Our regional education authority equips public technical colleges by open tender. We need a small six-axis industrial arm for light handling, assembly and teaching on a bench.

1. Carry 3 kg, gripper included, with its centre of mass up to 50 mm ahead of the tool flange.
2. Reach 620 mm from the base axis to the wrist centre.
3. Turn at 230, 230, 250, 320, 320 and 420°/s or more, from base to tool.
4. Travel at least: base 300° in all; upper arm 80° back and 115° forward of upright; elbow 90° up and 60° down from square; forearm roll ±160°; wrist bend ±95°; tool ±300°.
5. Return to a taught point within ±0.05 mm.
6. Weigh no more than 32 kg, so that two people can place it.
7. Fit our tables: four M10 bolts on a 150 mm square, and two 6 mm dowels diagonally opposite, 80 and 56 mm from the centre lines.
8. Present a tool face to ISO 9409-1-31.5-4-M5 and, near the wrist, 24 V at 1 A with six signal lines.
9. Run from our separate cabinets, which drive six 200 V servo axes with 24 V brake outputs through one power and one signal cable, both with size 10B connectors.
10. Not drop when power fails. An overrun of any of the first three axes at full speed and load must end at a mechanical stop, with no main structural part broken.
11. Know its position at switch-on after six months unplugged.
12. Work indoors at 5 to 40 °C in dust and occasional splashes, with no cable hanging outside between base and wrist.
13. Let college technicians change any drive belts with hand tools and no soldering. Motors, reducers and bearings must be open to competing suppliers.
14. We expect to order 400 a year, at a middle price: sound industrial quality, but affordable for a classroom.

The maker is a machine shop that works with a local foundry. Permanent moulds and press tools are out of reach at this volume.

The designer's answer:

**What the stretched arm asks of each joint**

The worst static case is the arm stretched level with 3 kg held 50 mm ahead of the flange. With links of 270 and 299 mm, a 70 mm rise at the elbow and axis 2 set 43 mm forward, the wrist centre reaches 43 + 270 + √(299² + 70²) = 620 mm from the base axis. The flange is 90 mm farther on.

The load then hangs 717 mm from axis 2 and asks 3 × 9.81 × 0.717 = 21 N m. With the links' own weight I estimate 65 N m at axis 2 and 27 N m at axis 3. At axis 5 the load alone asks 3 × 9.81 × 0.14 = 4.1 N m, and the same at axis 4 when the wrist is bent square.

**Gears without backlash**

A position error of 0.05 mm at 620 mm is 0.28 arc minutes. A planetary gear with 3 arc minutes of play would give 0.54 mm, so every axis gets a strain wave reducer with its own crossed roller bearing.

Their rated torques are 67, 67, 40, 22, 7.8 and 5.4 N m. The motors are 400, 400, 200, 100, 100 and 50 W. A 400 W motor gives 1.27 × 100 = 127 N m before losses, so the reducer sets the limit, and the same holds on the other axes, except perhaps axes 4 and 6, where losses may bring 0.32 × 80 = 25.6 and 0.16 × 50 = 8 N m below the reducers' 22 and 5.4. Axis 2 is the tight one, at 65 of 67 N m. Size 25 keeps the shoulder small, at the price of a strict load limit. Anything fixed to the elbow's bosses counts toward the 3 kg.

Axis 1 lifts no weight. I estimate 31 J in the stretched arm at 230°/s, which means 3.9 kg m²; 67 N m brings that to speed in about 0.23 s.

**Motors beside the joints, not on them**

A motor in line with axis 2 would start at the cheek, 49 mm from the arm's middle, and end at 163 mm. The shoulder cover ends at 89 mm. I lay the motor across the inside of the shoulder and drive the reducer by a 1:1 toothed belt. Axes 1 to 5 all have such a belt; motor 6 sits directly behind its reducer.

The driven pulleys of axes 2, 3 and 5 have no flanges, so a belt slides on sideways. Slots in the motor plates give 1.3 mm each way for tension. On these three axes the input shaft has a bearing on each side of the wave generator, which keeps belt pull off it.

**Forks that let the wires through**

All wiring must stay inside. A one-sided joint would need a hollow reducer at axis 2: in size 25 that is 115 mm across and 54.5 deep, against 102 and 34 for the short type. I use forks at axes 2, 3 and 5 instead. The near cheek carries the short reducer. The far cheek carries a hollow steel pivot with a 32 mm bore (24 mm at axis 5) and a sealed bearing, and the wires pass there. Axes 1 and 4 do get hollow reducers, because their wires must run along the axis.

Two harnesses of loose fine-stranded wires, power and signals, run side by side, since jacketed cable bears less twist. At axis 1 they twist 167° each way over 220 mm of free wire, or 760°/m; at axis 4, 180° over 225 mm, or 800°/m. Steel brackets and nylon clips hold them on both sides of each joint that they cross. At axis 5 they wind like a clock spring. None of them crosses axis 6; the gripper's own lead runs outside from the forearm and needs slack for axes 5 and 6.

**Links as open-sided castings**

A block for the upper arm, about 400 × 142 × 116 mm, would weigh 18 kg before milling. At 400 a year without permanent moulds, sand casting in A356 suits the six links. They are ordered heat treated to T6.

Each link is drafted 1.3° and carries 2 mm of stock on most machined faces. The shoulder, upper arm and forearm are open at both sides, which holds their cores and later admits the motors. Cast covers, 3.3 mm thick, close them on 1 mm rubber gaskets squeezed to 0.8 mm. The fork cheeks at axes 2 and 3 are 7 mm thick at their seats.

Round pieces are turned: pivots in C45, input shafts in 42CrMo4, caps and hollow pulleys in 6061. Motor plates, brackets and gaskets are laser-cut and the thick buffers water-jet cut, so they need no press tools.

**Holding axis 2 on a cast web**

The peak torque is 157 N m. Eight M6 screws at 14 kN each, on a 20 mm radius with friction of 0.12, hold 8 × 14,000 × 0.12 × 0.020 = 269 N m. A bare M6 head would press on the aluminium with 14,000 / 44.3 = 316 MPa, above its yield of about 170. A 3 mm steel ring under all eight heads brings this to about 97 MPa on average.

The outer input bearings of axes 2 and 3 sit 0.015 mm tight in aluminium caps. On a 24 mm ring, aluminium gains about 0.00028 mm per kelvin on steel, so the grip lasts for some 54 K above assembly temperature. At the loose end of N6 and of the ring's tolerance only 0.002 mm is left, gone after 7 K, so the caps need a tighter bore or bearing retainer.

**Stopping an overrun**

Axis 1 turns 334°. Two fixed noses, each 13 mm wide on a 65.5 mm radius, leave only 1.6° past each end, or 1.8 mm. Stopping 31 J there means 17 kN on average. One nose therefore rides on a slider between two rubber buffers, each of which gives about 15 mm at an estimated 5 kN.

The upper arm lands on rubber blocks on the shoulder. They take an estimated 26 J, the front one at about 19 kN and the thinner rear one at about 24 kN. The landing faces are milled, because a raw casting can be 1.5 mm out and the gap at the end of travel is 0.7 mm. The elbow carries a urethane bush, which lands on the upper arm at an estimated 13 kN.

**Power, memory and tool lines**

Every motor has a spring-applied brake and a multi-turn absolute encoder. Two 2.4 Ah cells behind the base panel feed the turn counters: 4.8 Ah / (6 × 40 µA) = 20,000 hours. Each cell needs its own diode, so that one can be changed while the other holds; the diodes aren't in the model yet. An eight-pole socket on the forearm carries 24 V, 0 V and six signals.

**Building and servicing it**

Assembly climbs from the base: reducer 1 and its motor, shoulder, motor 2, upper arm, elbow, forearm, wrist. The harnesses are finished on the bench and threaded through with their plugs on. Motor 3, the tool socket and the connector panel follow, and the covers go on last. Belt 4 is the slow one to change: five plugs and an earth lug must be drawn back through the axis 4 tube. Belt 1 is reached from below, so the arm must first come off its table.

**Check against the brief**

1. Payload: to be tested. I estimate 65 of 67 N m at axis 2, a margin of only 3%, which slightly heavier castings would use up, so it must be summed again from weighed castings. There is no room for a heavier or longer gripper.
2. Reach: met, 620 mm.
3. Speed: to be tested. The motors must run at up to 320 / 6 × 80 = 4,270 rpm, so their purchase specification asks for 4,300 or more.
4. Travel: met. Base 334° in all; upper arm 90° back and 130° forward; elbow 105° up and 66° down; roll ±180°; bend ±110°; tool ±360°.
5. Repeatability: to be tested.
6. Mass: not yet shown. The specified 29 kg is only 9% under the 32 kg allowed, so the first arm must be weighed.
7. Table: met, four 11 mm holes on a 150 mm square and two opposite 6 mm dowel holes, 80 and 56 mm out.
8. Tool face and tool lines: met, four M5 on 31.5 mm, a 40 mm pilot and six signals; 1 A loses under 0.5 V in 2 × 1.64 m of AWG26.
9. Cabinet: not yet shown. Both connectors are size 10B, with 36 and 39 of 42 contacts used. The pin order and the drives' encoder protocol must still be asked of the buyer.
10. Power failure: to be tested. Axis 2's brake must hold 65 / 100 = 0.65 N m through its belt. With no margin the arm could fall, so the motor's purchase specification asks for a brake of at least 1.27 N m, the motor's own torque and 1.95 times the load. Overrun: to be tested on the first arm. The rear buffer's seat comes close to yield at 24 kN. The elbow's stop is the weakest: the upper arm's horn, which it meets, may yield locally, and the bush, its screw and the pivot bearing are renewed after a crash. Before release the horn and the rear seat need more metal, sized with the rotors' energy too, which the stretched arm's 31 and 26 J leave out. With the elbow folded and the forearm rolled part way, the forearm's cover touches the upper arm at 72.7° down. A range to 71° would leave the bush only 1.7° to do its work, so the range ends at 66°. The bush's gap of 0.5 mm and all 3.5 mm of its rubber, on a lever of 63 mm, let the elbow run on by 3.6° at most, to 69.6°. That leaves 3.1° before the cover touches.
11. Position memory: met by calculation, 20,000 hours against about 4,400.
12. Cables inside: met. The arm's own wiring runs inside. The gripper's lead runs outside from the forearm's socket, 159 mm behind the wrist centre, and would hang there if it were loose. A nylon clip for a 6 mm lead therefore holds it on top of the forearm, just behind the wrist's fork, and an angled plug to turn it toward the clip must still be added to the parts list. Dust, splashes and temperature: to be tested. At the very ends of axis 2 the wires' twist depends on how the slack lies, so the harness needs a flexing test.
13. Belts: met, with hex keys, a screwdriver, side cutters and new cable ties, a spring balance and wires that unplug or unscrew. But with a belt off, no brake holds its joint: the arm can fall on the technician, or swing round axis 1 when it is laid on its side for belt 1. So the gripper comes off and the arm is folded before a belt is slackened: upper arm 90° back, elbow 66° down, wrist 110° down. There the upper arm rests on the rear buffer, the elbow rests on its bush and the wrist hangs, so a freed joint moves only a few millimetres. If a belt has torn, two people lift the links into this pose. For belt 1 the folded arm, with axis 1 at zero, lies on its near side with the connector box on top, and wood is wedged under the foot and the upper arm so that neither can turn. The manual gives these steps. Competing suppliers: met for bearings and belts. Motors use common 40 and 60 mm frames, but they and the reducers must be checked against each bidder's mounting sizes.
14. Volume: the processes suit 400 a year. Price: not costed; it needs quotes for castings, motors and reducers.

The first upper arm castings should also be X-rayed at the hub and at the root of the far cheek, where thick metal may leave shrinkage pores.

design.py (build123d, millimetres) builds the pieces and their assembly, and ends with product, the parts list, where each made piece names the folder of its shop programs. Its other words: bodies: what moves as one, the first standing still; joins: how the copies of a body hold; joints: a tree, each at 0 in the pose drawn; couples: gears, screws, belts and cables; order: each copy with the way it comes from, and how far; show: about six seconds of the product at work; stands: false if it is held, hung or bolted down; mounted: what a wall, door or bench holds; part_of: the larger machine; yearly: how many are made in a year; spec: the ratings, loads, sizes and flows of such a product; drives: what moves each axis; tools: tool points with their payload; harnesses: wires and cables with their ends, holds and runs, cut to length. Part 1 of 4:

FILE: design.py
"""Six-axis industrial arm: 3 kg payload, 620 mm to the wrist centre.

Each link is drawn in side view round its own axis: X backward, Y up, Z toward the near side.
The near side carries the reducers and belts, the far side the hollow pivots and the harness.
"""
import math
from collections import defaultdict, namedtuple
from functools import cache

from build123d import *


# ---------------------------------------------------------------- axes and pose
AXIS_2 = (-43, 346)  # on the shoulder, from the floor under axis 1
AXIS_3 = (0, 270)  # on the upper arm
AXIS_4 = (70, 0)  # on the elbow: Y, Z
FOREARM_LENGTH, FLANGE_REACH = 299, 90
BASE_TURN, LEAN, ELBOW_DROP, WRIST_LIFT = 2, 29, 1.5, 29
RANGE_2, RANGE_3 = (-90, 130), (-105, 66)  # forward from upright, and down from square to the upper arm
CENTRE = (0, 0)

# ---------------------------------------------------------------- castings and fits
DRAFT_ANGLE, CAST_FILLET = 1.3, 2
DRAFT = math.tan(math.radians(DRAFT_ANGLE))
STOCK = 2  # left on faces and in bores for machining
RIM = 4.5  # wall and gasket round a cover's opening
COVER_WALL, COVER_STOCK, COVER_BOSS = 3.3, 1.5, {3: 12, 4: 13.4}
GASKET, SEAM_GAP = 1, 0.8  # free, and squeezed 20% by the screws' torque
PLAY, TIGHT, SLIDE = 0.03, 0.008, 0.02  # off a pilot; a pressed bearing ring's seat (k5, N6); a sliding ring's bore (H7)
LEAD_IN = 0.5
ZERO_GAUGE = 4  # at its zero, each axis has a pair of notches or reamed holes in line, which take a gauge of this size
PITCH = {3: 0.5, 4: 0.7, 5: 0.8, 6: 1, 8: 1.25, 10: 1.5}
CLEAR = {3: 3.4, 4: 4.5, 5: 5.5, 6: 6.6, 10: 11}
HEAD = {3: 5.5, 4: 7, 5: 8.5, 6: 10, 8: 13, 10: 16}
HEX_KEY = {3: 2.5, 4: 3, 5: 4, 6: 5, 8: 6, 10: 8}
BUTTON_HEAD = {3: (5.7, 1.65), 4: (7.6, 2.2)}
SUNK_HEAD = {4: 9}
SEAT = {3: 6.5, 4: 8, 5: 9.5}  # spot face or notch for a head

# ---------------------------------------------------------------- bought units
Hollow = namedtuple("Hollow", "od flange pcd m body depth rise bore shaft out out_pcd end end_pcd rear_pcd")
HOLLOW_25 = Hollow(115, 9, 102, 4, 90, 27.5, 21, 29, 35, 76, 57, 42, 35.5, 76)
HOLLOW_17 = Hollow(80, 7, 74, 3, 64, 28.5, 20, 19, 24, 54, 40, 32, 25.5, 55)
HOLLOW_SCREWS, INPUT_SCREWS, INPUT_END, OUTPUT_PROUD, PILOT_DEPTH = 12, 6, 6, 3, 2
Short = namedtuple("Short", "od flange pcd m body length out out_pcd out_m spigot wave bore wave_z")
SHORT_25 = Short(102, 9, 92, 5, 86, 34, 70, 40, 6, 64, 61, 12, (-18, -6))
SHORT_20 = Short(90, 8, 82, 4, 74, 29, 62, 40, 5, 58, 49, 12, (-18, -6))
SHORT_14 = Short(70, 14.5, 64, 3, 70, 23.5, 54, 32, 3, 40, 34, 8, (-13, -4))
SHORT_SCREWS, FLANGE_PCD = 8, 47  # size 14 has a second, outer ring of threads
Motor = namedtuple("Motor", "frame length brake encoder pilot pcd m ear shaft reach sockets")
MOTOR_400 = Motor(60, 114, 30, 20, 50, 70, 4, 6, 14, 30, 80)
MOTOR_200 = Motor(60, 96, 30, 20, 50, 70, 4, 6, 14, 30, 66)
MOTOR_100 = Motor(40, 88, 26, 15, 30, 46, 3, 5, 8, 25, 62)
MOTOR_50 = Motor(40, 76, 26, 15, 30, 46, 3, 5, 8, 20, 44)
POWER_SOCKET, SIGNAL_SOCKET = -3.5, 5  # across the motor's side
LEAD_OUTLETS, LEAD_BUSH = [(26, 15), (26, -15)], (6, 4)  # the 200 W motor has flying leads at its back
KEYS = {6: (2, 1.2), 8: (3, 1.8), 12: (4, 2.5), 14: (5, 3)}  # DIN 6885: width, depth in the shaft; 8 mm shafts take the 3 mm key of the 40 frame servos
BEARINGS = {"688": (8, 16, 5), "6901": (12, 24, 6), "6806": (30, 42, 7), "6808": (40, 52, 7)}
LIP_SEALS = {12: (15, 26, 7), 8: (7, 11, 2)}  # by input shaft
CIRCLIP, CIRCLIP_GROOVE, CIRCLIP_BACK, CIRCLIP_LUG, CIRCLIP_GAP = 1.2, (25.2, 1.3), 2.6, 4.4, 5.2  # DIN 472 for a 24 bore
WAVE_WASHERS = {"6901": (18.5, 23.5, 0.25, 2), "688": (11.5, 15.7, 0.2, 1.5)}  # by bearing: inside, outside, strip, free height
MOTOR_SEAL, MOTOR_SEAL_GROOVE = 34, (35, 2, 1.2)  # the O-ring on motor 6's face; its groove's middle, width and depth
CORDS, CORD_ROOM = {SHORT_25.spigot: 1.5, SHORT_20.spigot: 1.5, SHORT_14.spigot: 1, MOTOR_SEAL: 1.5}, {1.5: 1.9, 1: 1.3}  # O-rings by bore; their recesses' depth
Belt = namedtuple("Belt", "pitch width teeth length pulley_width")
BELTS = {1: Belt(5, 9, 36, 305, 13), 2: Belt(5, 9, 24, 340, 13), 3: Belt(5, 9, 24, 380, 13), 4: Belt(3, 6, 44, 225, 9), 5: Belt(3, 6, 24, 246, 9)}
Tooth = namedtuple("Tooth", "land back depth root tip")  # HTD: land and back from the pitch line, the groove's depth and radii
TOOTH, TOOTH_FLARE = {5: Tooth(0.57, 1.15, 2.16, 1.56, 0.48), 3: Tooth(0.38, 0.8, 1.28, 0.91, 0.3)}, 7
SPAN = {axis: (b.length - b.teeth * b.pitch) / 2 for axis, b in BELTS.items()}


def polar(radius, angle, centre=CENTRE):
    return centre[0] + radius * math.cos(math.radians(angle)), centre[1] + radius * math.sin(math.radians(angle))


def ring(pcd, count, start=0, centre=CENTRE):
    return [polar(pcd / 2, start + 360 * k / count, centre) for k in range(count)]


def grid(u, v, centre=CENTRE):
    return [(centre[0] + a * u, centre[1] + b * v) for a, b in ((1, 1), (-1, 1), (-1, -1), (1, -1))]


def turned(points, angle, centre=CENTRE):
    return [(*polar(math.hypot(x, y), math.degrees(math.atan2(y, x)) + angle, centre), *rest) for x, y, *rest in points]


def rounded(x0, y0, x1, y1, r):
    return [(x1 - r, y1 - r, r), (x0 + r, y1 - r, r), (x0 + r, y0 + r, r), (x1 - r, y0 + r, r)]


# An outline is a list of arcs (x, y, radius), anticlockwise and joined by their tangents; a hollow arc has a negative radius.
# ---------------------------------------------------------------- base (Z up, the connector box toward +Y)
FOOT, FOOT_HEIGHT, FOOT_CORNER, FOOT_EDGE = 178, 15, 9, 4
FOOT_BOLTS, FOOT_SEAT, FOOT_WASHER = grid(75, 75), 13.5, (10.5, 20, 4)
FOOT_GRIP = FOOT_SEAT + FOOT_WASHER[2]
FOOT_DOWELS = [(80, 56), (-80, -56)]
RELIEF, RELIEF_HEIGHT = 92, 5.5
BARREL, BARREL_WALL, BARREL_BLEND, BASE_HEIGHT = 162, 6.5, 6, 186
NAME_PAD = (82.5, 26, 80, 178)  # from the axis, half width, from and to height
DECK, SEAT_1, STOP_LEDGE, STOP_RADIUS = 160, 169, 176, 65.5
STOP_SCREWS, STOP_WIDTH, STOP_FOOT, STOP_SEAT = (-13.5, 13.5), 12, 8, 3  # axis 1's stop block is let into the deck
STOP_NOSE, STOP_RISE, STOP_FLANK = 13, 10.5, 5.7
BOX_HALF, BOX_FACE, BOX_TOP, BOX_WINDOW = 52, 132, 174, (40, 22, 163)
FLOOR_SCREWS = [*(polar(79, a) for a in (15, 165, 230, 310)), (36, 127), (-36, 127)]
FLOOR_PLATE = [(0, 0, BARREL / 2 + 2.5), (49, 73, -4), (39, BOX_FACE - 6, 6), (-39, BOX_FACE - 6, 6), (-49, 73, -4)]
FLOOR_WINDOW = rounded(-38, 0, 38, BOX_FACE - 14, 8)  # under the box
FLOOR_SHEET, PANEL_SHEET = 2, 4
PANEL = (-51, 9, 51, 173)
PANEL_SCREWS = [(x, z) for x in (-45.5, 45.5) for z in (15, 73, 167)]
PANEL_SOCKETS, SOCKET_SCREWS, SOCKET_CUT_OUT = (42, 104), grid(41.5, 16), (66, 35)  # size 10B bulkhead housings, 57 over their levers
BOARD, BOARD_AT, BOARD_HOLES, BOARD_LIFT = (74, 18, 1.6), (0, 73), [(-33, 0), (33, 0)], 5
BOARD_HOLE, BOARD_INPUTS = 3.2, (22, -22)
CELL, CELLS_AT, CELL_PITCH = (14.5, 50), (0, 143.3), 20.6
CELL_PAD, CELL_SPACER = (25, 12, 2), 16  # the spacer leaves the rubber squeezed by a quarter
PANEL_EARTH = (-33, 150)
PANEL_THREADS = {4: [PANEL_EARTH, *(p for z in PANEL_SOCKETS for p in turned(SOCKET_SCREWS, 0, (0, z)))], 3: [CELLS_AT, *turned(BOARD_HOLES, 0, BOARD_AT)]}
SOCKET_FLANGE, INSERT_BACK, INSERT_EARTH = 4, 6, (-28, 11)
EARTH_AT, EARTH_SEAT, EARTH_WASHER = (60, -16), DECK - 1, 0.5  # on a bare pad under the deck
SPACER, SPACER_ANGLES = (8, 16), (85, 150, -150, -85)  # from the motor's side
BRACKETS_1 = [((-21, 0), 180)]  # middle of the screws, and heading, on the motor plate
PLATE_60, PLATE_40, PLATE_GATE = 4, 3, 13  # motor plates, and the gap by which plates 1 and 4 come off the harness

# ---------------------------------------------------------------- shoulder
SKIRT = [(97, 184), (97, 201), (80, 214), (70, 226)]
SKIRT_BOSSES, SKIRT_BOSS, SKIRT_BOSS_FACE = [(-40, 193.5), (40, 193.5)], 14, 93
LEDGE = 203.5  # the covers stand over it
SHOULDER = [(-66, 211, 6), (66.5, 211, 6), (-147, 217, 218.5), (*AXIS_2, 57), (-273, 228, -200)]
SHOULDER_CROWN = [(-19, 214, 6), (28, 214, 6), (-157, 236, 189), (*AXIS_2, 41), (-137, 214, -110)]
SHOULDER_SEAM, SHOULDER_HALF = 62, 89
SHOULDER_SCREWS = [(-94, 353), (-20.5, 392.5), (34, 329), (58, 275), (66.5, 213), (-66.5, 213), (-74.5, 281)]
SHOULDER_COVER_HOLES = [(-58, 378), (-28, 378)]
CROWN_BOSS, CROWN_BOSS_END = 9, SHOULDER_HALF - 12.5  # inside the cover, round each of these threads
HATCH_1_AT, BRIDGE_FALL = (0, 277), 5  # the top between the cheeks falls backward, so that the upper arm can lie level
BRIDGE = [(-110, 236), polar(-43, -BRIDGE_FALL, HATCH_1_AT), polar(110, -BRIDGE_FALL, HATCH_1_AT)]
UNDERSIDE, FLOOR_SEAT, SHOULDER_FLOOR = 188, 198, 200
CHEEK_2, CHEEK_3, CHEEK_WALL = 42, 46, 7  # the forks' inner faces
WEB_2, WEB_3 = 8, 6  # under the reducers' outputs
REDUCER_2_TURN, REDUCER_3_TURN = 5, 40  # keeps the screws clear of the covers' bosses
BELT_2_WAY = -83.5
MOTOR_2_AT = polar(SPAN[2], BELT_2_WAY, AXIS_2)
PLATE_2_SCREWS = [(-13, 48), (2, 48), (24, 48)]  # two between the belt's strands, one behind them
CLIP_2 = (10, 304)  # its screw
EARTH_2 = (32, 296)
Buffer = namedtuple("Buffer", "slope along seat length thick")  # on the bridge: its place is measured along its slope and square to it
FRONT_BUFFER, REAR_BUFFER, BUFFER_WIDTH = Buffer(25, 51, 265.2, 18, 10), Buffer(-3, 40, 270.5, 20, 8), 60
FRONT_HAUNCH = [(-72, 218), (-63, 230, 10), (-63, 260, 2.5), (-53.5, 260, 3), (-53.5, 276), (-80, 276)]  # its rib lies in a flute of motor 2
REAR_SHELF = [(40, 276), (40, 259, 3), (72, 257), (72, 276)]
REAR_RIB, REAR_RIBS, RIB = [(41, 260), (70, 222), (70, 260)], (-20, 0, 20), 6
TRACK, TRACK_HEIGHT = (29, 40), 16.4  # under the floor, for axis 1's stop slider: width, and degrees each way
TRACK_COVER, TRACK_SLOT, TRACK_SHEET = (51, 33), (14, 19), 4
TRACK_ROOF = UNDERSIDE + TRACK_SHEET + TRACK_HEIGHT
TRACK_SCREWS = [polar(STOP_RADIUS + r, a) for r in (-19.5, 19.5) for a in (-24, 0, 24)]
SLIDER, SLIDER_HEIGHT = (26, 14, 13.5), 16  # its length, and its reach inside and outside the stop's circle
STOP_BUFFER, STOP_PRELOAD, STOP_NIBS = (19.5, 16), 0.3, (28.4, 4, 24)  # the nibs: across both, width, and degrees along the track
CLAMP_RING = (28, 51, 3)  # under the output screws of axis 2
HATCH_1, HATCH_4, HATCH_WALL = 75, 50, 5  # driver holes over the output screws

# ---------------------------------------------------------------- upper arm
ARM_BACK, ARM_HEAD, ARM_FRONT = (-531, 125, 600), (-4, 294, 49), (-368, 150, -340)
ARM = [(0, 0, 56.5), ARM_BACK, ARM_HEAD, ARM_FRONT]
ARM_COVER = [(20.5, 143.5, 48.5), ARM_BACK, ARM_HEAD, ARM_FRONT]
ARM_CROWN = [(22.5, 136.5, 32.5), (-531, 125, 586), (-3, 299, 35.5), (-368, 150, -358)]
NECK_CROWN = [(0, 0, 54.5), (-531, 100, 590), (-4, 294, 36), (-268, 158, -255)]
ARM_FLARE = [(20.3, 147.5, 52), (8.3, 163.5, 72.5)]  # the swelling under the cover: at the seam and at the neck
ARM_SEAM, ARM_HALF, NECK_ROOM, GATE_PAD = 58, 79, 33, -58.2
ARM_SCREWS = [(-23, 333), (-41, 262), (41, 286), (-23.5, 180), (60, 187), (21.3, 100.5)]
FORK_3, FORK_WALL, NOSE_WALL = [(-60, 198.3), (47, 170.8), (100, 170.8)], 3.3, 5  # floor of the fork, clear of the elbow with the stop bush squeezed
FORK_NOSE = [(-13, 200), (-30.5, 153)]  # its front edge is cut back, so that the folded forearm can roll
HORN = [(-24, 333, 4), (-63.5, 326.5, -8.5), (-66, 315.5, 2.5), (-65, 305, 4), (-60, 285, -8), (-45, 282, 4)]  # on the far cheek: ends the elbow's way down
ZERO_3, EARTH_3 = (-59, 33), (-8, 214)  # the zero hole from axis 3
STRIKE_PADS = [[(-47, 40, 9), (-38, 71, 9)], [(65, 84, 8), (67.5, 104, 8)]]  # thicken the walls that land on the buffers
STOP_GAP = {2: 0.7, 3: 0.5}  # at the ends of the range, from buffer or bush to the milled face that it meets
Land = namedtuple("Land", "at way length")  # such a face: its middle, the way it faces, and its length
BUSH_LAND, LAND_RUN_OUT = (9, 14), 10.5  # way and length of the land on the far cheek's back edge; the radius at each land's ends
CRADLE_RAMP, CRADLE_FLAT = 14, 6  # milled into the horn: degrees along the bush's path, and the flat to the tip
BELT_3_WAY, MOTOR_3_TURN = -81.3, -14
MOTOR_3_AT = polar(SPAN[3], BELT_3_WAY, AXIS_3)
PLATE_3_SEAT, PLATE_3_SCREWS = 44, grid(36, 7)
PLATE_3 = [(35, 7, 8), (23, 23, 8), (-23, 23, 8), (-35, 7, 8), (-35, -7, 8), (-23, -23, 8), (23, -23, 8), (35, -7, 8)]
CLIP_3, STRAP_AT, STRAP_SEAT, STRAP_EYE, STRAP_WAY, STRAP_TIES = (41, 215), (56, 131), -10, 9.4, -104, (28, 56)

# ---------------------------------------------------------------- elbow
NOSE, NOSE_HALF, ELBOW_HALF, ELBOW_EDGE = -76, 43.5, 45, 11
SEAT_4, BULKHEAD_4 = -66, -56
ELBOW_HUB = [(0, 0, 48.5), (66, -11, 8), (60, 60, 8), (-58, 60, 8), (-58, 34, 8), (-61, 13, -12)]
ELBOW_SEAM, SEAM_KNEE, SEAM_SLANT = 36, 48, 20  # below the knee the seam slants back round the hub
ELBOW_COVER = [(20, 113.5), (54, 112.5, 14), (80, 73, 24), (80, -22, 26), (20, -24)]
ELBOW_SCREWS = {98: (46, 16), 43.5: (47.5, 16), -11: (63, 12)}  # height: seat of the head, length
ELBOW_SCREW_Z = 40
ELBOW_FLUTES = dict(zip(ELBOW_SCREWS, (([0], 2.8), ([-18, 18], 2), ([0], 2.8))))  # the flare of their sides, and the wall behind them
ELBOW_BOSSES, ELBOW_BOSS, ELBOW_BOSS_TOP = grid(26.5, 24, (-6, 0)), 12, 116
STOP_3, STOP_3_SEAT, STOP_3_BOSS, STOP_BUSH = (26, 81), -44.5, -34, (20, 13)  # meets the far cheek's back edge and its horn
STOP_FLANGE = (18, 1.5)  # of the bush's steel sleeve
STOP_3_PAD = [(26, -41), (112, -41), (112, STOP_3_BOSS), (76, STOP_3_BOSS), (44, -37)]  # in Y, Z: the far wall's thickening under the bush
STOP_3_RUN = [(-20, -7), (4, 0), (50, 0)]  # in X, Z: it fades into the wall toward the front
STOP_3_RIB = [(89, -37, 2), (110, -37, 2)]  # in Y, Z: ties the pad to the earth boss and the roof
EARTH_4, EARTH_4_SEAT = (102.5, -25), 31  # in Y, Z
ZERO_4 = (41, -20)  # the notches' floor, from axis 4
BELT_4_WAY, BELT_4_ROOM = 199, (24.8, -38, -24)  # in Y, Z; the room cored round the belt: radius, from and to X
BRACKETS_4 = [(polar(16.5, BELT_4_WAY), BELT_4_WAY), ((73, 25), BELT_4_WAY - 90)]  # middle of the screws, and heading, on the motor plate

# ---------------------------------------------------------------- forearm (drawn round axis 5)
FOREARM_END = FOREARM_LENGTH + NOSE - 1
OUTPUT_4 = FOREARM_LENGTH + SEAT_4 - HOLLOW_17.rise
FOREARM = [(0, 0, 40), (218, -36.5, 6), (218, 36.5, 6)]
FOREARM_COVER = [(0, 0, 40), (206, -27, 15), (206, 27, 15)]
FOREARM_CROWN = [(2, 0, 23), (198, -21, 8), (198, 21, 8)]
FOREARM_BEVEL = (204, 43)  # the covers' flat rear slope: where it leaves the crown, and its angle
FOREARM_SEAM, FOREARM_HALF = 47, 70
TIP_SCREW, *REDUCER_5_SCREWS = ring(SHORT_14.pcd, SHORT_SCREWS, 180)  # the near cover shares the first with the reducer
FOREARM_SCREWS = [*((x, s * y) for s in (1, -1) for x, y in ((20, 35.5), (72.5, 36), (134.5, 36.5), (211, 33))), (215.5, 0)]
WIDE_NOTCH = 10  # at the back of the forearm covers
OVAL_AT, OVAL = (51, 0), (19, 13)
CHEEK_5, SEAT_5, PIVOT_SEAT_5, FORK_5 = 31, 36, 41, 57
PLATE_5_SEAT, PLATE_5, PLATE_5_SCREWS = 39, (72, 52), grid(28.5, 20)
END_WALL = 207
CLIP_5, EARTH_5 = (110, 25), (50, -22)
TOOL_PLATE, TOOL_PAD, TOOL_SHEET, TOOL_SOCKET, TOOL_WAY = (139, -18, 202, 18), 44, 2, (159, 0), 25
TOOL_SCREWS = [(x, z) for x in (143.5, 177, 197.5) for z in (-13.5, 13.5)]
GRIPPER_CLIP, GRIPPER_CLIP_SEAT = (72.5, -8.5), 40.5  # holds the gripper's lead on top of the forearm: its screw, in line with a cover screw's boss

# ---------------------------------------------------------------- wrist (sizes along axis 6, from axis 5)
WRIST = [(0, 0, 31), (24, -12, 14), (24, 12, 14), (0, 0, 31), (-38, 21, 6), (-38, -21, 6)]
WRIST_HALF, WRIST_ROOM = 29, 21.5
COLLAR, NECK, COLLAR_BACK, SEAT_6, COLLAR_FRONT = 76, 41.5, 44, 51, 72
COLLAR_LIP = (61, 2.5)
ANCHOR_SHEET, ANCHOR_WIDTH, ANCHOR_LEG = 1, 8, 9  # holds the wires on the wrist, through the pivot
ANCHOR_WEB, ANCHOR_RELIEF, ANCHOR_EYE, ANCHOR_TIES, ANCHOR_TIP = 20.3, 22, 24.5, (52, 58), 60  # from axis 6
ADAPTER, ADAPTER_SCREWS, ADAPTER_SEAT = (58, 7), ring(50, 2), 3.5
FLANGE, FLANGE_STEP = 60, 83
ISO_PILOT, ISO_RECESS, ISO_PCD = 40, 20, 31.5  # tool face: ISO 9409-1-31.5-4-M5

# ---------------------------------------------------------------- joint parts
CAP_FLANGE, CAP_LAND, CAP_SCREWS, CAP_5_RIM = 4, 8, 4, 2.5
PULLEY_AT = {12: 15, 8: 6.5}  # from the reducer's back, by shaft size
PULLEY_WIDTH = {12: BELTS[2].pulley_width - 2, 8: BELTS[5].pulley_width - 2}  # the driven pulleys have no flanges, so that the belts slide on
PULLEY_BORE, PULLEY_PLAY = {12: 12, 8: 6}, 0.01
KEY_LENGTH, CAP_BEARING, INPUT_BEARING = {12: 10, 8: 6, 6: 6}, {12: 5.5, 8: -2.5}, {12: "6901", 8: "688"}
CAP_TIGHT = {12: 0.015, 8: 0.01}  # N6, for aluminium that runs warm; these bearings have C3 clearance
SPIGOT, SPIGOT_HOLLOW = {12: 5, 8: 4}, (37, 2.5)  # 2.4 mm or more centre in metal beyond the O-ring; size 14's is hollow round the flexspline
END_FLOAT, SEAL_BACK = 1, {12: 2, 8: 5.8}  # room for the wave washer behind the inner bearing; the lip seals' outer faces
SET_SCREW, HUB_END, SHAFT_THREAD = {6: (3, 4), 8: (3, 4), 12: (4, 5), 14: (4, 5)}, 2, 8
HOLLOW_PULLEY, HOLLOW_RIM, HOLLOW_BELT = (-8.5, -4.5), {1: 4.5, 4: 3}, {1: -1.7, 4: -0.5}  # lower face and screw seats; upper face; the belt's middle
Pivot = namedtuple("Pivot", "bearing spigot length nose flange thick pcd bore")
ARM_PIVOT, WRIST_PIVOT = Pivot("6808", 58, 6, 8.5, 74, 4, 66, 32), Pivot("6806", 43, 9, 12, 56, 3, 50, 24)
Tube = namedtuple("Tube", "od bore length flange thick pcd leg tie")  # leg, tie: its bracket's back from the axis, and the ties' height
TUBE_1, TUBE_4 = Tube(27, 23, 75, 46, 4, 38, 22, 45), Tube(17, 14, 72, 33, 5, 25, 17, 68)
TUBE_SLEEVE = (3.2, 4.5)  # steel, through the acetal flanges, so that the screws clamp metal
BRACKET_SHEET, BRACKET_WIDTH, BRACKET_FOOT, BRACKET_HOLE, BRACKET_TIP = 2, 16, 14, 10, 6
BRACKET_TIE = {"Short": 52, "Medium": 70, "Long": 82}  # with the tubes' brackets they set the length over which the wires twist in axes 1 and 4
LANE = 4  # the power and the signal harness lie so far to either side of a bracket's middle
BRACKET_SCREWS = [(0, -LANE), (0, LANE)]
CLAMP_SHEET, CLAMP_WIDTH, CLAMP_LIP = 1.5, 12, 6.5
CLAMP_KNEE = CELL_PITCH / 2 + CELL[0] / 2 * math.tan(math.pi / 8) + 0.2
TIE_NOTCH, TIE_WINDOW, CLIP_BAND, CLIP_REACH, CLIP_SIZES = (4, 0.8), 2.4, 1.2, 5.5, {2: 6.4, 3: 6, 5: 3.2}
BUNDLE = {1: 7.6, 2: 7, 3: 6.3, 4: 5.6, 5: 3.6}  # the thicker harness across its sleeve, at each axis

UP = (Align.CENTER, Align.CENTER, Align.MIN)


# ================================================================ shapes
def tangents(arcs, inset=0):
    """Each arc of an outline as (start, end, centre, radius)."""
    arcs = [(Vector(x, y), r - inset) for x, y, r in arcs]
    normals = []
    for (a, ra), (b, rb) in zip(arcs, arcs[1:] + arcs[:1]):
        angle = math.atan2((b - a).Y, (b - a).X) - math.acos((ra - rb) / (b - a).length)
        normals.append(Vector(math.cos(angle), math.sin(angle)))
    return [(c + normals[k - 1] * r, c + normals[k] * r, c, r) for k, (c, r) in enumerate(arcs)]


def outline(arcs, inset=0, z=0):
    spans, edges = tangents(arcs, inset), []
    for (start, end, centre, r), following in zip(spans, spans[1:] + spans[:1]):
        edges += [Edge.make_tangent_arc(start, Vector(0, 0, 1).cross((start - centre) / r), end), Edge.make_line(end, following[0])]
    return Pos(0, 0, z) * Wire(edges)


def area(arcs, inset=0):
    return Face(outline(arcs, inset))


def disc(at, d):
    return Pos(*at) * Face(Wire.make_circle(d / 2))


def stop_arc(width, sweep):
    """A round-ended band on the circle of axis 1's stop."""
    with BuildSketch() as band:
        SlotArc(Edge.make_three_point_arc(*(polar(STOP_RADIUS, a) for a in (-sweep, 0, sweep))), width)
    return band.sketch.face()


def polygon(corners):
    """A face through corners (x, y) or (x, y, radius)."""
    with BuildSketch() as sketch:
        add(Face(Wire.make_polygon([c[:2] for c in corners])))
        for x, y, r in (c for c in corners if len(c) == 3):
            fillet(sketch.vertices().sort_by_distance((x, y, 0))[0], r)
    return sketch.sketch.face()


def prism(sketch, z0, z1, plane=Plane.XY):
    return [plane * Solid.extrude(Pos(0, 0, z0) * face, (0, 0, z1 - z0)) for face in sketch.faces()]


def blended(sketch, z0, z1, ends=(0, -1)):
    """A prism of a core, rounded at its lower end (0), its upper end (-1) or both, which leaves fillets in the casting."""
    solid = prism(sketch, z0, z1)[0]
    return solid.fillet(CAST_FILLET, [edge for end in ends for edge in solid.edges().group_by(Axis.Z)[end]])


def drafted(arcs, half):
    """The outline at both sides, swelling by the draft toward the parting between them."""
    side = Solid.extrude_taper(area(arcs, -half * DRAFT), (0, 0, half), DRAFT_ANGLE)
    return side + side.mirror(Plane.XY)


def drafted_end(x, half):
    """What lies ahead of a link's front face, which is drafted from the parting to both sides."""
    return prism(polygon([(x, half), (x - half * DRAFT, 0), (x, -half), (x - 15, -half), (x - 15, half)]), -120, 120, ALONG_Y)[0]


def spun(profile, plane=Plane.XY):
    """A profile (r, z) revolved about the plane's normal."""
    return plane * Solid.revolve(Plane.XZ * polygon(profile), 360, Axis.Z)


def dome(rim, crown, z0, z1, start, inset=0):
    """A cover's body: it leaves the rim leaning in by `start` degrees and rolls over into the flat crown."""
    sections, first = [], math.radians(start)
    for k in range(6):
        t = first + (math.radians(88) - first) * k / 5
        inward, up = 1 - math.cos(t) / math.cos(first), (math.sin(t) - math.sin(first)) / (math.sin(math.radians(88)) - math.sin(first))
        arcs = [tuple(a + (b - a) * inward for a, b in zip(*pair)) for pair in zip(rim, crown)]
        sections.append(outline(arcs, inset, z0 + (z1 - z0) * up))
    return Solid.make_loft(sections)


def opening(arcs, screws, m, inset=RIM):
    """What a cover's rim and its screw bosses leave open."""
    with BuildSketch() as sketch:
        add(area(arcs, inset))
        with Locations(*screws):
            Circle(m + 0.6, mode=Mode.SUBTRACT)
    return sketch.sketch.faces().sort_by(SortBy.AREA)[-1]


ALONG_X, ALONG_Y = Plane.YZ, Plane(origin=(0, 0, 0), x_dir=(1, 0, 0), z_dir=(0, 1, 0))
HATCH_1_FACE = Plane(origin=HATCH_1_AT, x_dir=(0, 0, 1), z_dir=(*polar(1, 90 - BRIDGE_FALL), 0))
AXIS_6 = Plane(origin=(0, 0, 0), x_dir=(0, 0, -1), z_dir=(-1, 0, 0))

# ================================================================ machined features
# Each takes metal from the part being built, and is noted for the programs. `side` is where the tool comes from;
# points lie on the other two axes in the order X, Y, Z; top and bottom are coordinates on the tool's axis.
Feature = namedtuple("Feature", "kind note side points size top bottom more")
FEATURES = []


def located(side, point, level):
    u, v = point[:2]
    return Vector({"X": (level, u, v), "Y": (u, level, v), "Z": (u, v, level)}[side[1]])


def outward(side):
    return located(side, CENTRE, 1 if side[0] == "+" else -1)


def sink(side, points, level, profile):
    tool = spun(profile)
    add([Plane(located(side, p, level), z_dir=outward(side)) * tool for p in points], mode=Mode.SUBTRACT)


def clear_away(side, faces, top, bottom, tilt=0):
    plane, sign = {"X": (Plane.YZ, 1), "Y": (Plane.XZ, -1), "Z": (Plane.XY, 1)}[side[1]]
    add([Rot(0, 0, tilt) * s for face in faces for s in prism(face, sign * top, sign * bottom, plane)], mode=Mode.SUBTRACT)


def faced(note, side, box, top, bottom):
    """A flat face over box (u0, v0, u1, v1), open at both ends of u."""
    FEATURES.append(Feature("face", note, side, box, 0, top, bottom, None))
    u0, v0, u1, v1 = box
    clear_away(side, [polygon([(u0, v0), (u1, v0), (u1, v1), (u0, v1)])], top, bottom)


def pocket(note, side, arcs, top, bottom, tilt=0):
    """With a tilt it is turned so far about Z, and cut on the angle plate."""
    FEATURES.append(Feature("pocket", note, side, arcs, 0, top, bottom, tilt))
    clear_away(side, [area(arcs)], top, bottom, tilt)


def bore(note, side, at, d, top, bottom, cored=0, fit=False):
    """A milled round; a fit is finished with the boring head and has a lead-in at its mouth."""
    FEATURES.append(Feature("fit" if fit else "bore", note, side, [at], d, top, bottom, cored))
    r, depth = d / 2, abs(top - bottom)
    mouth = [(r + LEAD_IN, 0), (r, -LEAD_IN)] if fit else [(r, 0)]
    sink(side, [at], top, [(0, 0), *mouth, (r, -depth), (0, -depth)])


def back_faced(note, side, at, d, top, bottom, through):
    """A seat inside a fork, cut by a disc that comes through the bore."""
    FEATURES.append(Feature("back", note, side, [at], d, top, bottom, through))
    clear_away(side, [disc(at, d)], top, bottom)


def drilled(note, side, points, d, top, bottom, kind="drill"):
    """Through holes; or with kind "spot" flat-bottomed ones, with "ream" blind dowel holes."""
    FEATURES.append(Feature(kind, note, side, points, d, top, bottom, None))
    r, depth = d / 2, abs(top - bottom)
    end = [(r - 0.1, -depth), (r - 0.1, -depth - 1), (0, -depth - 1 - 0.36 * r)] if kind == "ream" else [(0, -depth)]
    sink(side, points, top, [(0, 0), (r, 0), (r, -depth), *end])


def tapped(note, side, points, m, top, bottom, through=False):
    FEATURES.append(Feature("tap", note, side, points, m, top, bottom, through))
    core, depth = (m - PITCH[m]) / 2, abs(top - bottom)
    run_out = depth + 1.6 * PITCH[m]
    end = [(0, -depth)] if through else [(core, -depth), (core, -run_out), (0, -run_out - 0.36 * core)]
    sink(side, points, top, [(0, 0), (m / 2, 0), (m / 2, -depth), *end])


def slots(note, side, lines, width, top, bottom):
    """Round-ended slots; the cutter enters at each line's first point."""
    FEATURES.append(Feature("slot", note, side, lines, width, top, bottom, None))
    clear_away(side, [area([(*a, width / 2), (*b, width / 2)]) for a, b in lines], top, bottom)


def curved_slot(note, side, width, sweep, top, bottom):
    FEATURES.append(Feature("curve", note, side, [CENTRE], width, top, bottom, (STOP_RADIUS, sweep)))
    clear_away(side, [stop_arc(width, sweep)], top, bottom)


def face_groove(note, side, d, width, top, bottom):
    FEATURES.append(Feature("groove", note, side, [CENTRE], width, top, bottom, d))
    clear_away(side, [disc(CENTRE, d + width) - disc(CENTRE, d - width)], top, bottom)


SIDES = {1: "+Z", -1: "-Z"}


def cover_faces(box, seam, screws, m, depth):
    for s, side in SIDES.items():
        faced("cover face", side, box, s * (seam + STOCK), s * seam)
        tapped("cover screws", side, screws, m, s * seam, s * (seam - depth))


def fork_seats(at, cheek, unit, turn):
    """The reducer and its input cap on the near cheek, the hollow pivot on the far one."""
    seat, floor = cheek + CHEEK_WALL, cheek + CHEEK_WALL + STOCK
    bore("cap seat", "+Z", at, unit.spigot + 2 * CAP_LAND + 0.5, floor, seat, unit.spigot - 2 * STOCK)
    bore("cap bore", "+Z", at, unit.spigot, seat, cheek - STOCK - 0.5, unit.spigot - 2 * STOCK, fit=True)
    back_faced("reducer seat", "+Z", at, unit.od + 2, cheek, cheek - STOCK - 1, unit.spigot)
    drilled("seats of the reducer screws", "+Z", ring(unit.pcd, SHORT_SCREWS, turn, at), SEAT[unit.m], floor + 12, seat, "spot")
    drilled("reducer screws", "+Z", ring(unit.pcd, SHORT_SCREWS, turn, at), CLEAR[unit.m], seat, cheek - STOCK)
    tapped("cap screws", "+Z", ring(unit.spigot + CAP_LAND, CAP_SCREWS, turn + 22.5, at), 3, seat, cheek - STOCK, through=True)
    pivot_seat(at, seat, ARM_PIVOT, turn + 22.5)


def pivot_seat(at, seat, pivot, turn):
    inner = -seat + pivot.length + 2
    bore("pivot seat", "-Z", at, pivot.flange + 0.5, -seat - STOCK, -seat, pivot.spigot - 2 * STOCK)
    bore("pivot bore", "-Z", at, pivot.spigot, -seat, inner, pivot.spigot - 2 * STOCK, fit=True)
    tapped("pivot screws", "-Z", ring(pivot.pcd, CAP_SCREWS, turn, at), 3, -seat, inner, through=True)


def clip_seat(at, seat):
    drilled("clip seat", "-Z", [at], 11, -seat - STOCK - 1, -seat, "spot")
    tapped("clip screw", "-Z", [at], 3, -seat, -seat + 6.3)


def earth_seat(at, seat, inner):
    drilled("seat of the earth lug", "-Z", [at], 12, -seat - STOCK - 1, -seat, "spot")
    tapped("earth screw", "-Z", [at], 4, -seat, -inner, through=True)


def tube_screws(tube):
    """The last two also hold the tube's bracket."""
    return ring(tube.pcd, 3, 180)


def zero_notch(side, start, end, top, bottom):
    slots("zero notch", side, [(start, end)], ZERO_GAUGE, top, bottom)


def hub_seats(cheek, unit, web):
    """The cup for a reducer's output on the near side, the support bearing's bore on the far side."""
    half, output, step = cheek - 1, cheek - unit.length, cheek - unit.flange - 1
    bore("room for the reducer flange", "+Z", CENTRE, unit.od + 1.5, half, step, unit.body - 4)
    bore("room for the reducer", "+Z", CENTRE, unit.body + 1.5, step, output + PILOT_DEPTH)
    bore("output pilot", "+Z", CENTRE, unit.out, output + PILOT_DEPTH, output, fit=True)
    drilled("output screws", "+Z", ring(unit.out_pcd, SHORT_SCREWS), CLEAR[unit.out_m], output, output - web - STOCK)
    bearing = BEARINGS[ARM_PIVOT.bearing][1]
    bore("bearing bore", "-Z", CENTRE, bearing + SLIDE, -half, 10 - half, bearing - 2 * STOCK, fit=True)
    if unit is SHORT_25:
        bore("seat of the clamp ring", "-Z", CENTRE, CLAMP_RING[1] + 0.4, output - web - STOCK, output - web)
    else:
        drilled("seats of the output screws", "-Z", ring(unit.out_pcd, SHORT_SCREWS), HEAD[unit.out_m] + 1, output - web - STOCK, output - web, "spot")


def hub_cup(cheek, unit):
    floor, step = cheek - unit.length + PILOT_DEPTH + STOCK, cheek - unit.flange + 1
    return spun([(0, floor), (unit.body / 2 - 1.5, floor, 3), (unit.body / 2 - 1.5, step), (unit.od / 2 - 1.5, step, 3), (unit.od / 2 - 1.5, cheek), (0, cheek)])


def fork_gap(floor, knee_radius, top, at, cheek, unit):
    """The core between two cheeks, with the cored bores and less the reducer's pad."""
    with BuildPart() as gap:
        add(blended(polygon([floor[0], (*floor[1], knee_radius), floor[2], (floor[2][0], top), (floor[0][0], top)]), -cheek - 1, cheek + 1))
        add(prism(disc(at, unit.od), cheek - STOCK, cheek + 1), mode=Mode.SUBTRACT)
        add(prism(disc(at, unit.spigot - 2 * STOCK), 0, cheek + 12))
        add(prism(disc(at, ARM_PIVOT.spigot - 2 * STOCK), -cheek - 12, 0))
    return gap.part


# ================================================================ base
@cache
def base_skin():
    r, foot, top = BARREL / 2, FOOT / 2, BASE_HEIGHT + STOCK
    crown, back, toe = foot * DRAFT, BOX_FACE + STOCK, foot - FOOT_EDGE - 0.2
    with BuildPart() as skin:
        add(prism(polygon([(foot - 1 + crown, 0), (foot - 1, foot, FOOT_CORNER), (1 - foot, foot, FOOT_CORNER), (1 - foot - crown, 0)]), -8, 20))
        split(bisect_by=Plane((0, 0, FOOT_HEIGHT + crown), z_dir=(0, DRAFT, 1)), keep=Keep.BOTTOM)
        fillet([e for e in skin.faces().sort_by(Axis.Z)[-1].edges() if e.center().Y > 1], FOOT_EDGE)
        mirror(about=Plane.XZ)
        add(spun([(0, 0), (toe, 0), (toe, FOOT_HEIGHT - 0.2), (r, FOOT_HEIGHT + 2, BARREL_BLEND), (r, top + 4), (0, top + 4)]))
        box = rounded(-BOX_HALF, RELIEF_HEIGHT - STOCK, BOX_HALF, BOX_TOP, 6)
        add(Plane.XZ * Solid.make_loft([outline(box, -back * DRAFT), outline(box, 0, -back)], ruled=True))
        out, half, low, high = NAME_PAD
        add(Plane.XZ * drafted(rounded(-out + half * DRAFT, low, -70, high, 2), half))
        add(prism(polygon([(-back, 1 - STOCK), (0, 1 - STOCK - back * DRAFT), (back, 1 - STOCK), (back, top - 1), (0, top - 1 + back * DRAFT), (-back, top - 1)]),
                  -100, 100, ALONG_X), mode=Mode.INTERSECT)
    return skin.part


@cache
def base_core():
    r, neck = BARREL / 2 - BARREL_WALL, HOLLOW_25.body / 2 - STOCK
    half, low, high = BOX_WINDOW
    with BuildPart() as core:
        add(spun([(0, -8), (r, -8), (r, DECK, 6), (neck, DECK), (neck, SEAT_1 + STOCK), (56, SEAT_1 + STOCK, 3), (56, STOP_LEDGE + STOCK),
                  (71, STOP_LEDGE + STOCK, 3), (71, BASE_HEIGHT + 8), (0, BASE_HEIGHT + 8)]))
        with BuildPart() as room:
            add(prism(area(rounded(7 - BOX_HALF, 13, BOX_HALF - 7, BOX_TOP - 7, 6)), 10 - BOX_FACE, -57, Plane.XZ))
            fillet(room.edges().group_by(Axis.Y)[-1], 3)
        add(prism(area(FLOOR_WINDOW), -8, 20))
        add(prism(disc(EARTH_AT, 12), EARTH_SEAT - STOCK, DECK + 1), mode=Mode.SUBTRACT)
        add(prism(area(rounded(-half, low, half, high, 5)), -BOX_FACE - STOCK, 12 - BOX_FACE, Plane.XZ))
    return core.part

def make_base():
    unit, edge, top = HOLLOW_25, FOOT / 2 + 3, BASE_HEIGHT
    with BuildPart() as base:
        add(base_skin())
        add(base_core(), mode=Mode.SUBTRACT)
        faced("mounting face", "-Z", (-edge, -edge, edge, edge), -4.5, 0)
        faced("relief across the foot", "-Z", (-edge, -RELIEF / 2, edge, RELIEF / 2), 0, RELIEF_HEIGHT)
        faced("underside of the box", "-Z", (-60, FOOT / 2 + 0.5, 60, BOX_FACE + 30), 0, RELIEF_HEIGHT)
        pocket("relief along the foot", "-Z", rounded(-RELIEF / 2, -edge - 12, RELIEF / 2, edge + 12, 12), 0, RELIEF_HEIGHT)
        bore("seat of the bottom plate", "-Z", CENTRE, BARREL + 8, 0, RELIEF_HEIGHT, BARREL - 20)
        drilled("foot bolts", "-Z", FOOT_BOLTS, CLEAR[10], 0, FOOT_HEIGHT + 3)
        drilled("dowel holes", "-Z", FOOT_DOWELS, 6, 0, 8, "ream")
        tapped("bottom plate screws", "-Z", FLOOR_SCREWS, 4, RELIEF_HEIGHT, RELIEF_HEIGHT + 7.5)
        drilled("seat of the earth lug", "-Z", [EARTH_AT], 16, EARTH_SEAT - STOCK, EARTH_SEAT, "spot")
        faced("top face", "+Z", (-83, -83, 83, 83), top + 4.5, top)
        bore("track of the stop", "+Z", CENTRE, 2 * STOP_RADIUS + 15, top, STOP_LEDGE, 108)
        bore("reducer seat", "+Z", CENTRE, unit.od + 1, STOP_LEDGE, SEAT_1, unit.body - 2 * STOCK)
        bore("reducer bore", "+Z", CENTRE, unit.body, SEAT_1, DECK - 1, unit.body - 2 * STOCK, fit=True)
        tapped("reducer screws", "+Z", ring(unit.pcd, HOLLOW_SCREWS), unit.m, SEAT_1, DECK, through=True)
        stop = [(-STOP_RADIUS, y) for y in STOP_SCREWS]
        slots("seat of the stop block", "+Z", [stop], STOP_WIDTH, STOP_LEDGE, STOP_LEDGE - STOP_FOOT)
        tapped("stop block screws", "+Z", stop, 5, STOP_LEDGE - STOP_FOOT, DECK, through=True)
        zero_notch("+Z", (0, BARREL / 2 + 4), (0, BARREL / 2 - 1.5), top, top - 5)
        tapped("earth screw", "+Z", [EARTH_AT], 4, STOP_LEDGE, EARTH_SEAT, through=True)
        drilled("seats of the foot bolts", "+Z", FOOT_BOLTS, 22, FOOT_HEIGHT + 2, FOOT_SEAT, "spot")
        faced("panel face", "+Y", (-56, 0, 56, BOX_TOP + 3), BOX_FACE + STOCK, BOX_FACE)
        tapped("panel screws", "+Y", PANEL_SCREWS, 4, BOX_FACE, BOX_FACE - 7.5)
    return base.part


# ================================================================ shoulder
SHOULDER_BODY = [(x, 197, r) for x, _, r in SHOULDER[:2]] + SHOULDER[2:]


def buffer_outline(buffer, along=0, margin=0):
    x, z = buffer.length / 2 + margin, BUFFER_WIDTH / 2 + margin
    return rounded(along - x, -z, along + x, z, 5 + margin)


@cache
def shoulder_skin():
    half, (r, low) = SHOULDER_SEAM + STOCK, SKIRT[0]
    with BuildPart() as skin:
        add(spun([(0, low - 5), (r, low - 5), (*SKIRT[1], 5), (*SKIRT[2], 25), SKIRT[3], (0, SKIRT[3][1])], ALONG_Y))
        add(Rot(0, 0, 90) * drafted_end(low - 1.6, r + 1), mode=Mode.SUBTRACT)
        for s in SIDES:
            ledge = [(LEDGE - 0.5, s * (half - 3)), (LEDGE - 0.5 - 40 * DRAFT, s * (half + 37)), (240, s * (half + 37)), (240, s * (half - 3))]
            add(prism(polygon(ledge), -r, r, ALONG_X), mode=Mode.SUBTRACT)
            boss = spun([(0, 0), (SKIRT_BOSS / 2 + 2, 0), (SKIRT_BOSS / 2, s * SKIRT_BOSS_FACE, 1.5), (0, s * SKIRT_BOSS_FACE)])
            add([Pos(*at) * boss for at in SKIRT_BOSSES])
        add(drafted(SHOULDER_BODY, half))
    return skin.part


@cache
def shoulder_core():
    floor, (front, knee, back) = CHEEK_2 + CHEEK_WALL + STOCK, [(x, y - HATCH_WALL) for x, y in BRIDGE]
    under_bridge = polygon([(front[0], front[1] + 1), (*knee, 5), back, (back[0], SHOULDER_FLOOR), (front[0], SHOULDER_FLOOR)])
    tray = opening(SHOULDER, SHOULDER_SCREWS, 4)
    with BuildSketch() as room:
        add(opening(SHOULDER_BODY, SHOULDER_SCREWS, 4, RIM + 0.8))
        add(under_bridge, mode=Mode.INTERSECT)
    with BuildPart() as core:
        for s in SIDES:
            add(blended(tray, s * floor, s * (SHOULDER_SEAM + STOCK), [min(s, 0)]))
        add(prism(room.sketch, 5 - SHOULDER_SEAM, SHOULDER_SEAM - 5))
        add(prism(disc(CENTRE, HATCH_1), -15, 5, HATCH_1_FACE))
        add(prism(disc(CLIP_2, 10), -floor - 3, -floor), mode=Mode.SUBTRACT)
        add(prism(disc(EARTH_2, 10), -floor - 3, -floor), mode=Mode.SUBTRACT)
        add(prism(stop_arc(TRACK[0] + 20, TRACK[1]), SHOULDER_FLOOR - 1, TRACK_ROOF + HATCH_WALL, ALONG_Y), mode=Mode.SUBTRACT)
        for seat in (FRONT_HAUNCH, REAR_SHELF):
            add(prism(polygon(seat), 1 - floor, floor - 1), mode=Mode.SUBTRACT)
        for z in REAR_RIBS:
            add(prism(polygon(REAR_RIB), z - RIB / 2, z + RIB / 2), mode=Mode.SUBTRACT)
        add(prism(area(turned(rounded(-31.5, 0, 0, 32, 9), 0, MOTOR_2_AT)), CHEEK_2 - 4.5, floor + CAST_FILLET))  # room for motor 2's flange and screws
        add(fork_gap(BRIDGE, 7, 415, AXIS_2, CHEEK_2, SHORT_25))
    return core.part


def make_shoulder():
    unit, seat, low = HOLLOW_25, CHEEK_2 + CHEEK_WALL, SKIRT[0][1]
    output, (x, y) = SEAT_1 + unit.rise, MOTOR_2_AT
    bolts = ring(unit.out_pcd, HOLLOW_SCREWS, 15)
    with BuildPart() as shoulder:
        add(shoulder_skin())
        add(shoulder_core(), mode=Mode.SUBTRACT)
        cover_faces((-104, LEDGE, 80, 408), SHOULDER_SEAM, SHOULDER_SCREWS, 4, 7.5)
        fork_seats(AXIS_2, CHEEK_2, SHORT_25, REDUCER_2_TURN)
        pocket("seat of the motor plate", "+Z", rounded(x - 31, y + 20, x + 35, y + 57, 6), seat + STOCK, seat)
        tapped("motor plate screws", "+Z", turned(PLATE_2_SCREWS, 0, MOTOR_2_AT), 4, seat, CHEEK_2, through=True)
        clip_seat(CLIP_2, seat + STOCK + 1)
        earth_seat(EARTH_2, seat + STOCK + 1, CHEEK_2 + 1)
        for b in (REAR_BUFFER, FRONT_BUFFER):
            pocket("buffer seat", "+Y", buffer_outline(b, b.along, 0.5), b.seat + 6, b.seat, b.slope)
        crown = AXIS_2[1] + SHOULDER[3][2]
        zero_notch("+Y", (AXIS_2[0], 3 - CHEEK_2), (AXIS_2[0], -CHEEK_2 - 12), crown + 1, crown - 1.5)
        zero_notch("-Y", (0, -SKIRT[0][0] - 4), (0, 2 - BARREL / 2), low, low + 2.5)
        for s, side in SIDES.items():
            tapped("threads in the skirt's bosses", side, SKIRT_BOSSES, 6, s * SKIRT_BOSS_FACE, s * (SKIRT_BOSS_FACE - 12))
        faced("edge of the skirt", "-Y", (-99, -99, 99, 99), low - 5, low)
        bore("recess over the base", "-Y", CENTRE, BARREL + 3, low, UNDERSIDE)
        bore("output pilot", "-Y", CENTRE, unit.out, UNDERSIDE, output, fit=True)
        bore("cable tube bore", "-Y", CENTRE, TUBE_1.od + 0.2, output, SHOULDER_FLOOR + 1)
        drilled("output screws", "-Y", bolts, CLEAR[unit.m], output, SHOULDER_FLOOR)
        tapped("cable tube screws", "-Y", tube_screws(TUBE_1), 3, output, SHOULDER_FLOOR, through=True)
        curved_slot("seat of the track cover", "-Y", TRACK_COVER[0] + 0.6, TRACK_COVER[1], low, UNDERSIDE + TRACK_SHEET)
        curved_slot("track of the stop slider", "-Y", *TRACK, UNDERSIDE + TRACK_SHEET, TRACK_ROOF)
        tapped("track cover screws", "-Y", TRACK_SCREWS, 4, UNDERSIDE + TRACK_SHEET, UNDERSIDE + TRACK_SHEET + 9.5)
        drilled("seats of the output screws", "+Y", bolts, 16, SHOULDER_FLOOR, FLOOR_SEAT, "spot")
        drilled("seat of the cable tube", "+Y", [CENTRE], TUBE_1.flange + 0.5, SHOULDER_FLOOR, FLOOR_SEAT, "spot")
    return shoulder.part


# ================================================================ upper arm
def arm_waist():
    """What is taken from one side of the upper arm to leave its slim neck and the swelling under the cover."""
    neck, top = CHEEK_2 - 1, ARM_SEAM + STOCK + 1
    rings = []
    for share, z in ((2.3, neck - 14), (1.6, neck - 7), (1, neck), (0.4, neck + 9), (0, top)):
        x, y, r = (a + (b - a) * share for a, b in zip(*ARM_FLARE))
        rings.append(Pos(x, y, z) * Rot(0, 0, 90) * Wire.make_circle(r))
    with BuildPart() as waist:
        add(prism(polygon([(-80, -70), (90, -70), (90, ARM_FLARE[0][1]), (-80, ARM_FLARE[0][1])]), neck - 12, top - 0.5))
        add(dome([(x, y, r + 1.8) for x, y, r in ARM], NECK_CROWN, neck - 13, neck, 10), mode=Mode.SUBTRACT)
        add(Solid.make_loft(rings), mode=Mode.SUBTRACT)
    return waist.part


def buffer_lands():
    """On the back and the front of the upper arm, parallel to the buffers at the ends of axis 2's range."""
    lands = []
    for b, end in zip((REAR_BUFFER, FRONT_BUFFER), RANGE_2):
        x, y = turned([(b.along, b.seat + b.thick + STOP_GAP[2])], b.slope)[0]
        lands.append(Land(turned([(x - AXIS_2[0], y - AXIS_2[1])], -end)[0], b.slope - 90 - end, b.length + 4))
    return lands


def bush_room(angle):
    """The stop bush and its gap, at an angle of axis 3."""
    return *turned([STOP_3], angle, AXIS_3)[0], STOP_BUSH[0] / 2 + STOP_GAP[3]


def bush_land():
    *centre, r = bush_room(RANGE_3[0])
    return Land(polar(-r, BUSH_LAND[0], centre), *BUSH_LAND)


def horn_cradle():
    x, y, r = bush_room(RANGE_3[1])
    return [(x - CRADLE_FLAT, y, r), (x, y, r), bush_room(RANGE_3[1] - CRADLE_RAMP)]


def land_pad(land, r=3):
    """The stock that is cast on a land."""
    return [(*polar(s * (land.length / 2 - r), land.way + 90, polar(STOCK - r, land.way, land.at)), r) for s in SIDES]


def land_cut(land):
    return [(*polar(s * (land.length / 2 + 1), land.way + 90, polar(LAND_RUN_OUT, land.way, land.at)), LAND_RUN_OUT) for s in SIDES]


@cache
def upper_arm_skin():
    waist = arm_waist()
    with BuildPart() as skin:
        add(drafted(ARM, ARM_SEAM + STOCK))
        add([waist, waist.mirror(Plane.XY)], mode=Mode.SUBTRACT)
        add(drafted(HORN, ARM_SEAM + STOCK).split(Plane.XY, Keep.BOTTOM))
        add(drafted(land_pad(bush_land()), ARM_SEAM + STOCK).split(Plane.XY, Keep.BOTTOM))
        add([drafted(land_pad(land), BUFFER_WIDTH / 2 + 1) for land in buffer_lands()])
        add(spun([(0, GATE_PAD - 1.8), (9, GATE_PAD - 1.5), (9, -50), (0, -50)], ALONG_Y))
    return skin.part


@cache
def upper_arm_core():
    floor, web = CHEEK_3 + CHEEK_WALL + STOCK, CHEEK_2 - SHORT_25.length - WEB_2 - 1.6
    nose = polygon([*FORK_NOSE, (-70, FORK_NOSE[1][1]), (-70, FORK_NOSE[0][1])])
    below_fork = polygon([*((x, y - FORK_WALL) for x, y in FORK_3), (100, -70), (-60, -70)]) - Pos(NOSE_WALL, 0) * nose
    tray = opening(ARM_COVER, ARM_SCREWS, 4)
    with BuildSketch() as neck:
        add(area(ARM, 5.5))
        add(below_fork, mode=Mode.INTERSECT)
        Circle(ARM[0][2] + 1, mode=Mode.SUBTRACT)
        fillet(neck.vertices().sort_by(Axis.Y)[:2], 4)
    with BuildSketch() as hand_hole:
        add(opening(ARM_COVER, ARM_SCREWS, 4, RIM + 1))
        add(below_fork, mode=Mode.INTERSECT)
    with BuildPart() as core:
        add(fork_gap(FORK_3, 20, 355, AXIS_3, CHEEK_3, SHORT_20))
        add(blended(nose, -CHEEK_3 + 6, CHEEK_3 - 6))
        add(prism(area(HORN, -3), -CHEEK_3 - 1, 1))
        for s in SIDES:
            add(prism(tray, s * floor, s * (ARM_SEAM + STOCK)))
        add(prism(hand_hole.sketch, -floor - 3, 0))
        add(prism(neck.sketch, -NECK_ROOM, NECK_ROOM))
        add(prism(area(ARM, 5.5) & below_fork, -NECK_ROOM, web))
        add(prism(disc(CENTRE, BEARINGS[ARM_PIVOT.bearing][1] - 2 * STOCK), -CHEEK_2, web))
        add(prism(area(turned(rounded(-31.5, -32, 31.5, 32, 6), MOTOR_3_TURN, MOTOR_3_AT)), 0, floor + 1))
        add(prism(area(turned(PLATE_3, MOTOR_3_TURN, MOTOR_3_AT), 1), PLATE_3_SEAT + STOCK, floor + 1))
        add(prism(area([(*STRAP_AT, 4.5), (*polar(12, 50, STRAP_AT), 4.5)]), STRAP_SEAT - STOCK, 34), mode=Mode.SUBTRACT)
        add([solid for pad in STRIKE_PADS for solid in prism(area(pad), -34, 34)], mode=Mode.SUBTRACT)
        add(prism(disc(CLIP_3, 10), -floor - 3, -floor), mode=Mode.SUBTRACT)
        add(prism(disc(EARTH_3, 10), -floor - 3, -floor), mode=Mode.SUBTRACT)
        add(hub_cup(CHEEK_2, SHORT_25))
    return core.part


def make_upper_arm():
    with BuildPart() as arm:
        add(upper_arm_skin())
        add(upper_arm_core(), mode=Mode.SUBTRACT)
        cover_faces((-76, 84, 74, 348), ARM_SEAM, ARM_SCREWS, 4, 7.5)
        fork_seats(AXIS_3, CHEEK_3, SHORT_20, REDUCER_3_TURN)
        hub_seats(CHEEK_2, SHORT_25, WEB_2)
        pocket("seat of the motor plate", "+Z", [(x, y, r + 1.3) for x, y, r in turned(PLATE_3, MOTOR_3_TURN, MOTOR_3_AT)], ARM_SEAM, PLATE_3_SEAT)
        tapped("motor plate screws", "+Z", turned(PLATE_3_SCREWS, MOTOR_3_TURN, MOTOR_3_AT), 4, PLATE_3_SEAT, NECK_ROOM, through=True)
        clip_seat(CLIP_3, CHEEK_3 + CHEEK_WALL + STOCK + 1)
        earth_seat(EARTH_3, CHEEK_3 + CHEEK_WALL + STOCK + 1, CHEEK_3 + 1)
        drilled("zero hole", "-Z", turned([ZERO_3], 0, AXIS_3), ZERO_GAUGE, -ARM_SEAM, -CHEEK_3, "ream")
        zero_notch("-Z", (0, 66), (0, 55), 1 - CHEEK_2, 3 - CHEEK_2)
        pocket("pad of the gate", "+Z", [(x, GATE_PAD - 10.5, 10.5) for x in (-14, 14)], 10, -10)
        for s, side in SIDES.items():
            for land in buffer_lands():
                pocket("land for a buffer", side, land_cut(land), s * (BUFFER_WIDTH / 2 + 3), 0)
        pocket("land for the stop bush", "-Z", land_cut(bush_land()), -ARM_SEAM, -CHEEK_3)
        pocket("cradle for the stop bush", "-Z", horn_cradle(), -ARM_SEAM, -CHEEK_3)
        drilled("strap seat", "-Z", [STRAP_AT], STRAP_EYE + 0.6, STRAP_SEAT - STOCK, STRAP_SEAT, "spot")
        tapped("strap screw", "-Z", [STRAP_AT], 5, STRAP_SEAT, STRAP_SEAT + 9.5)
    return arm.part


# ================================================================ elbow
def seam_knee(shift):
    return ELBOW_SEAM + shift, SEAM_KNEE + shift * math.tan(math.radians(SEAM_SLANT / 2))


def behind_seam(shift):
    """Side view of all that lies behind the elbow's seam, once this is moved back by shift."""
    knee = seam_knee(shift)
    low = polar(110, SEAM_SLANT - 90, knee)
    return polygon([(knee[0], 130), knee, low, (120, low[1]), (120, 130)])


def elbow_section(inset=0):
    """The elbow seen along axis 4."""
    low, high, half, r = AXIS_4[0] - NOSE_HALF + inset, AXIS_4[0] + NOSE_HALF - inset, ELBOW_HALF - inset, ELBOW_EDGE - inset
    fall = half * DRAFT
    return polygon([(high, 0), (high - fall, half, r), (low + fall, half, r), (low, 0), (low + fall, -half, r), (high - fall, -half, r)])


def elbow_screws(height):
    return [(height, s * ELBOW_SCREW_Z) for s in SIDES]


def elbow_flutes(height):
    """From outside to each screw; the middle flutes open like a V."""
    return [(polar(11, math.copysign(90, z) + flare, (y, z)), (y, z)) for y, z in elbow_screws(height) for flare in ELBOW_FLUTES[height][0]]


def seam_at(height):
    return ELBOW_SEAM + max(SEAM_KNEE - height, 0) * math.tan(math.radians(SEAM_SLANT))
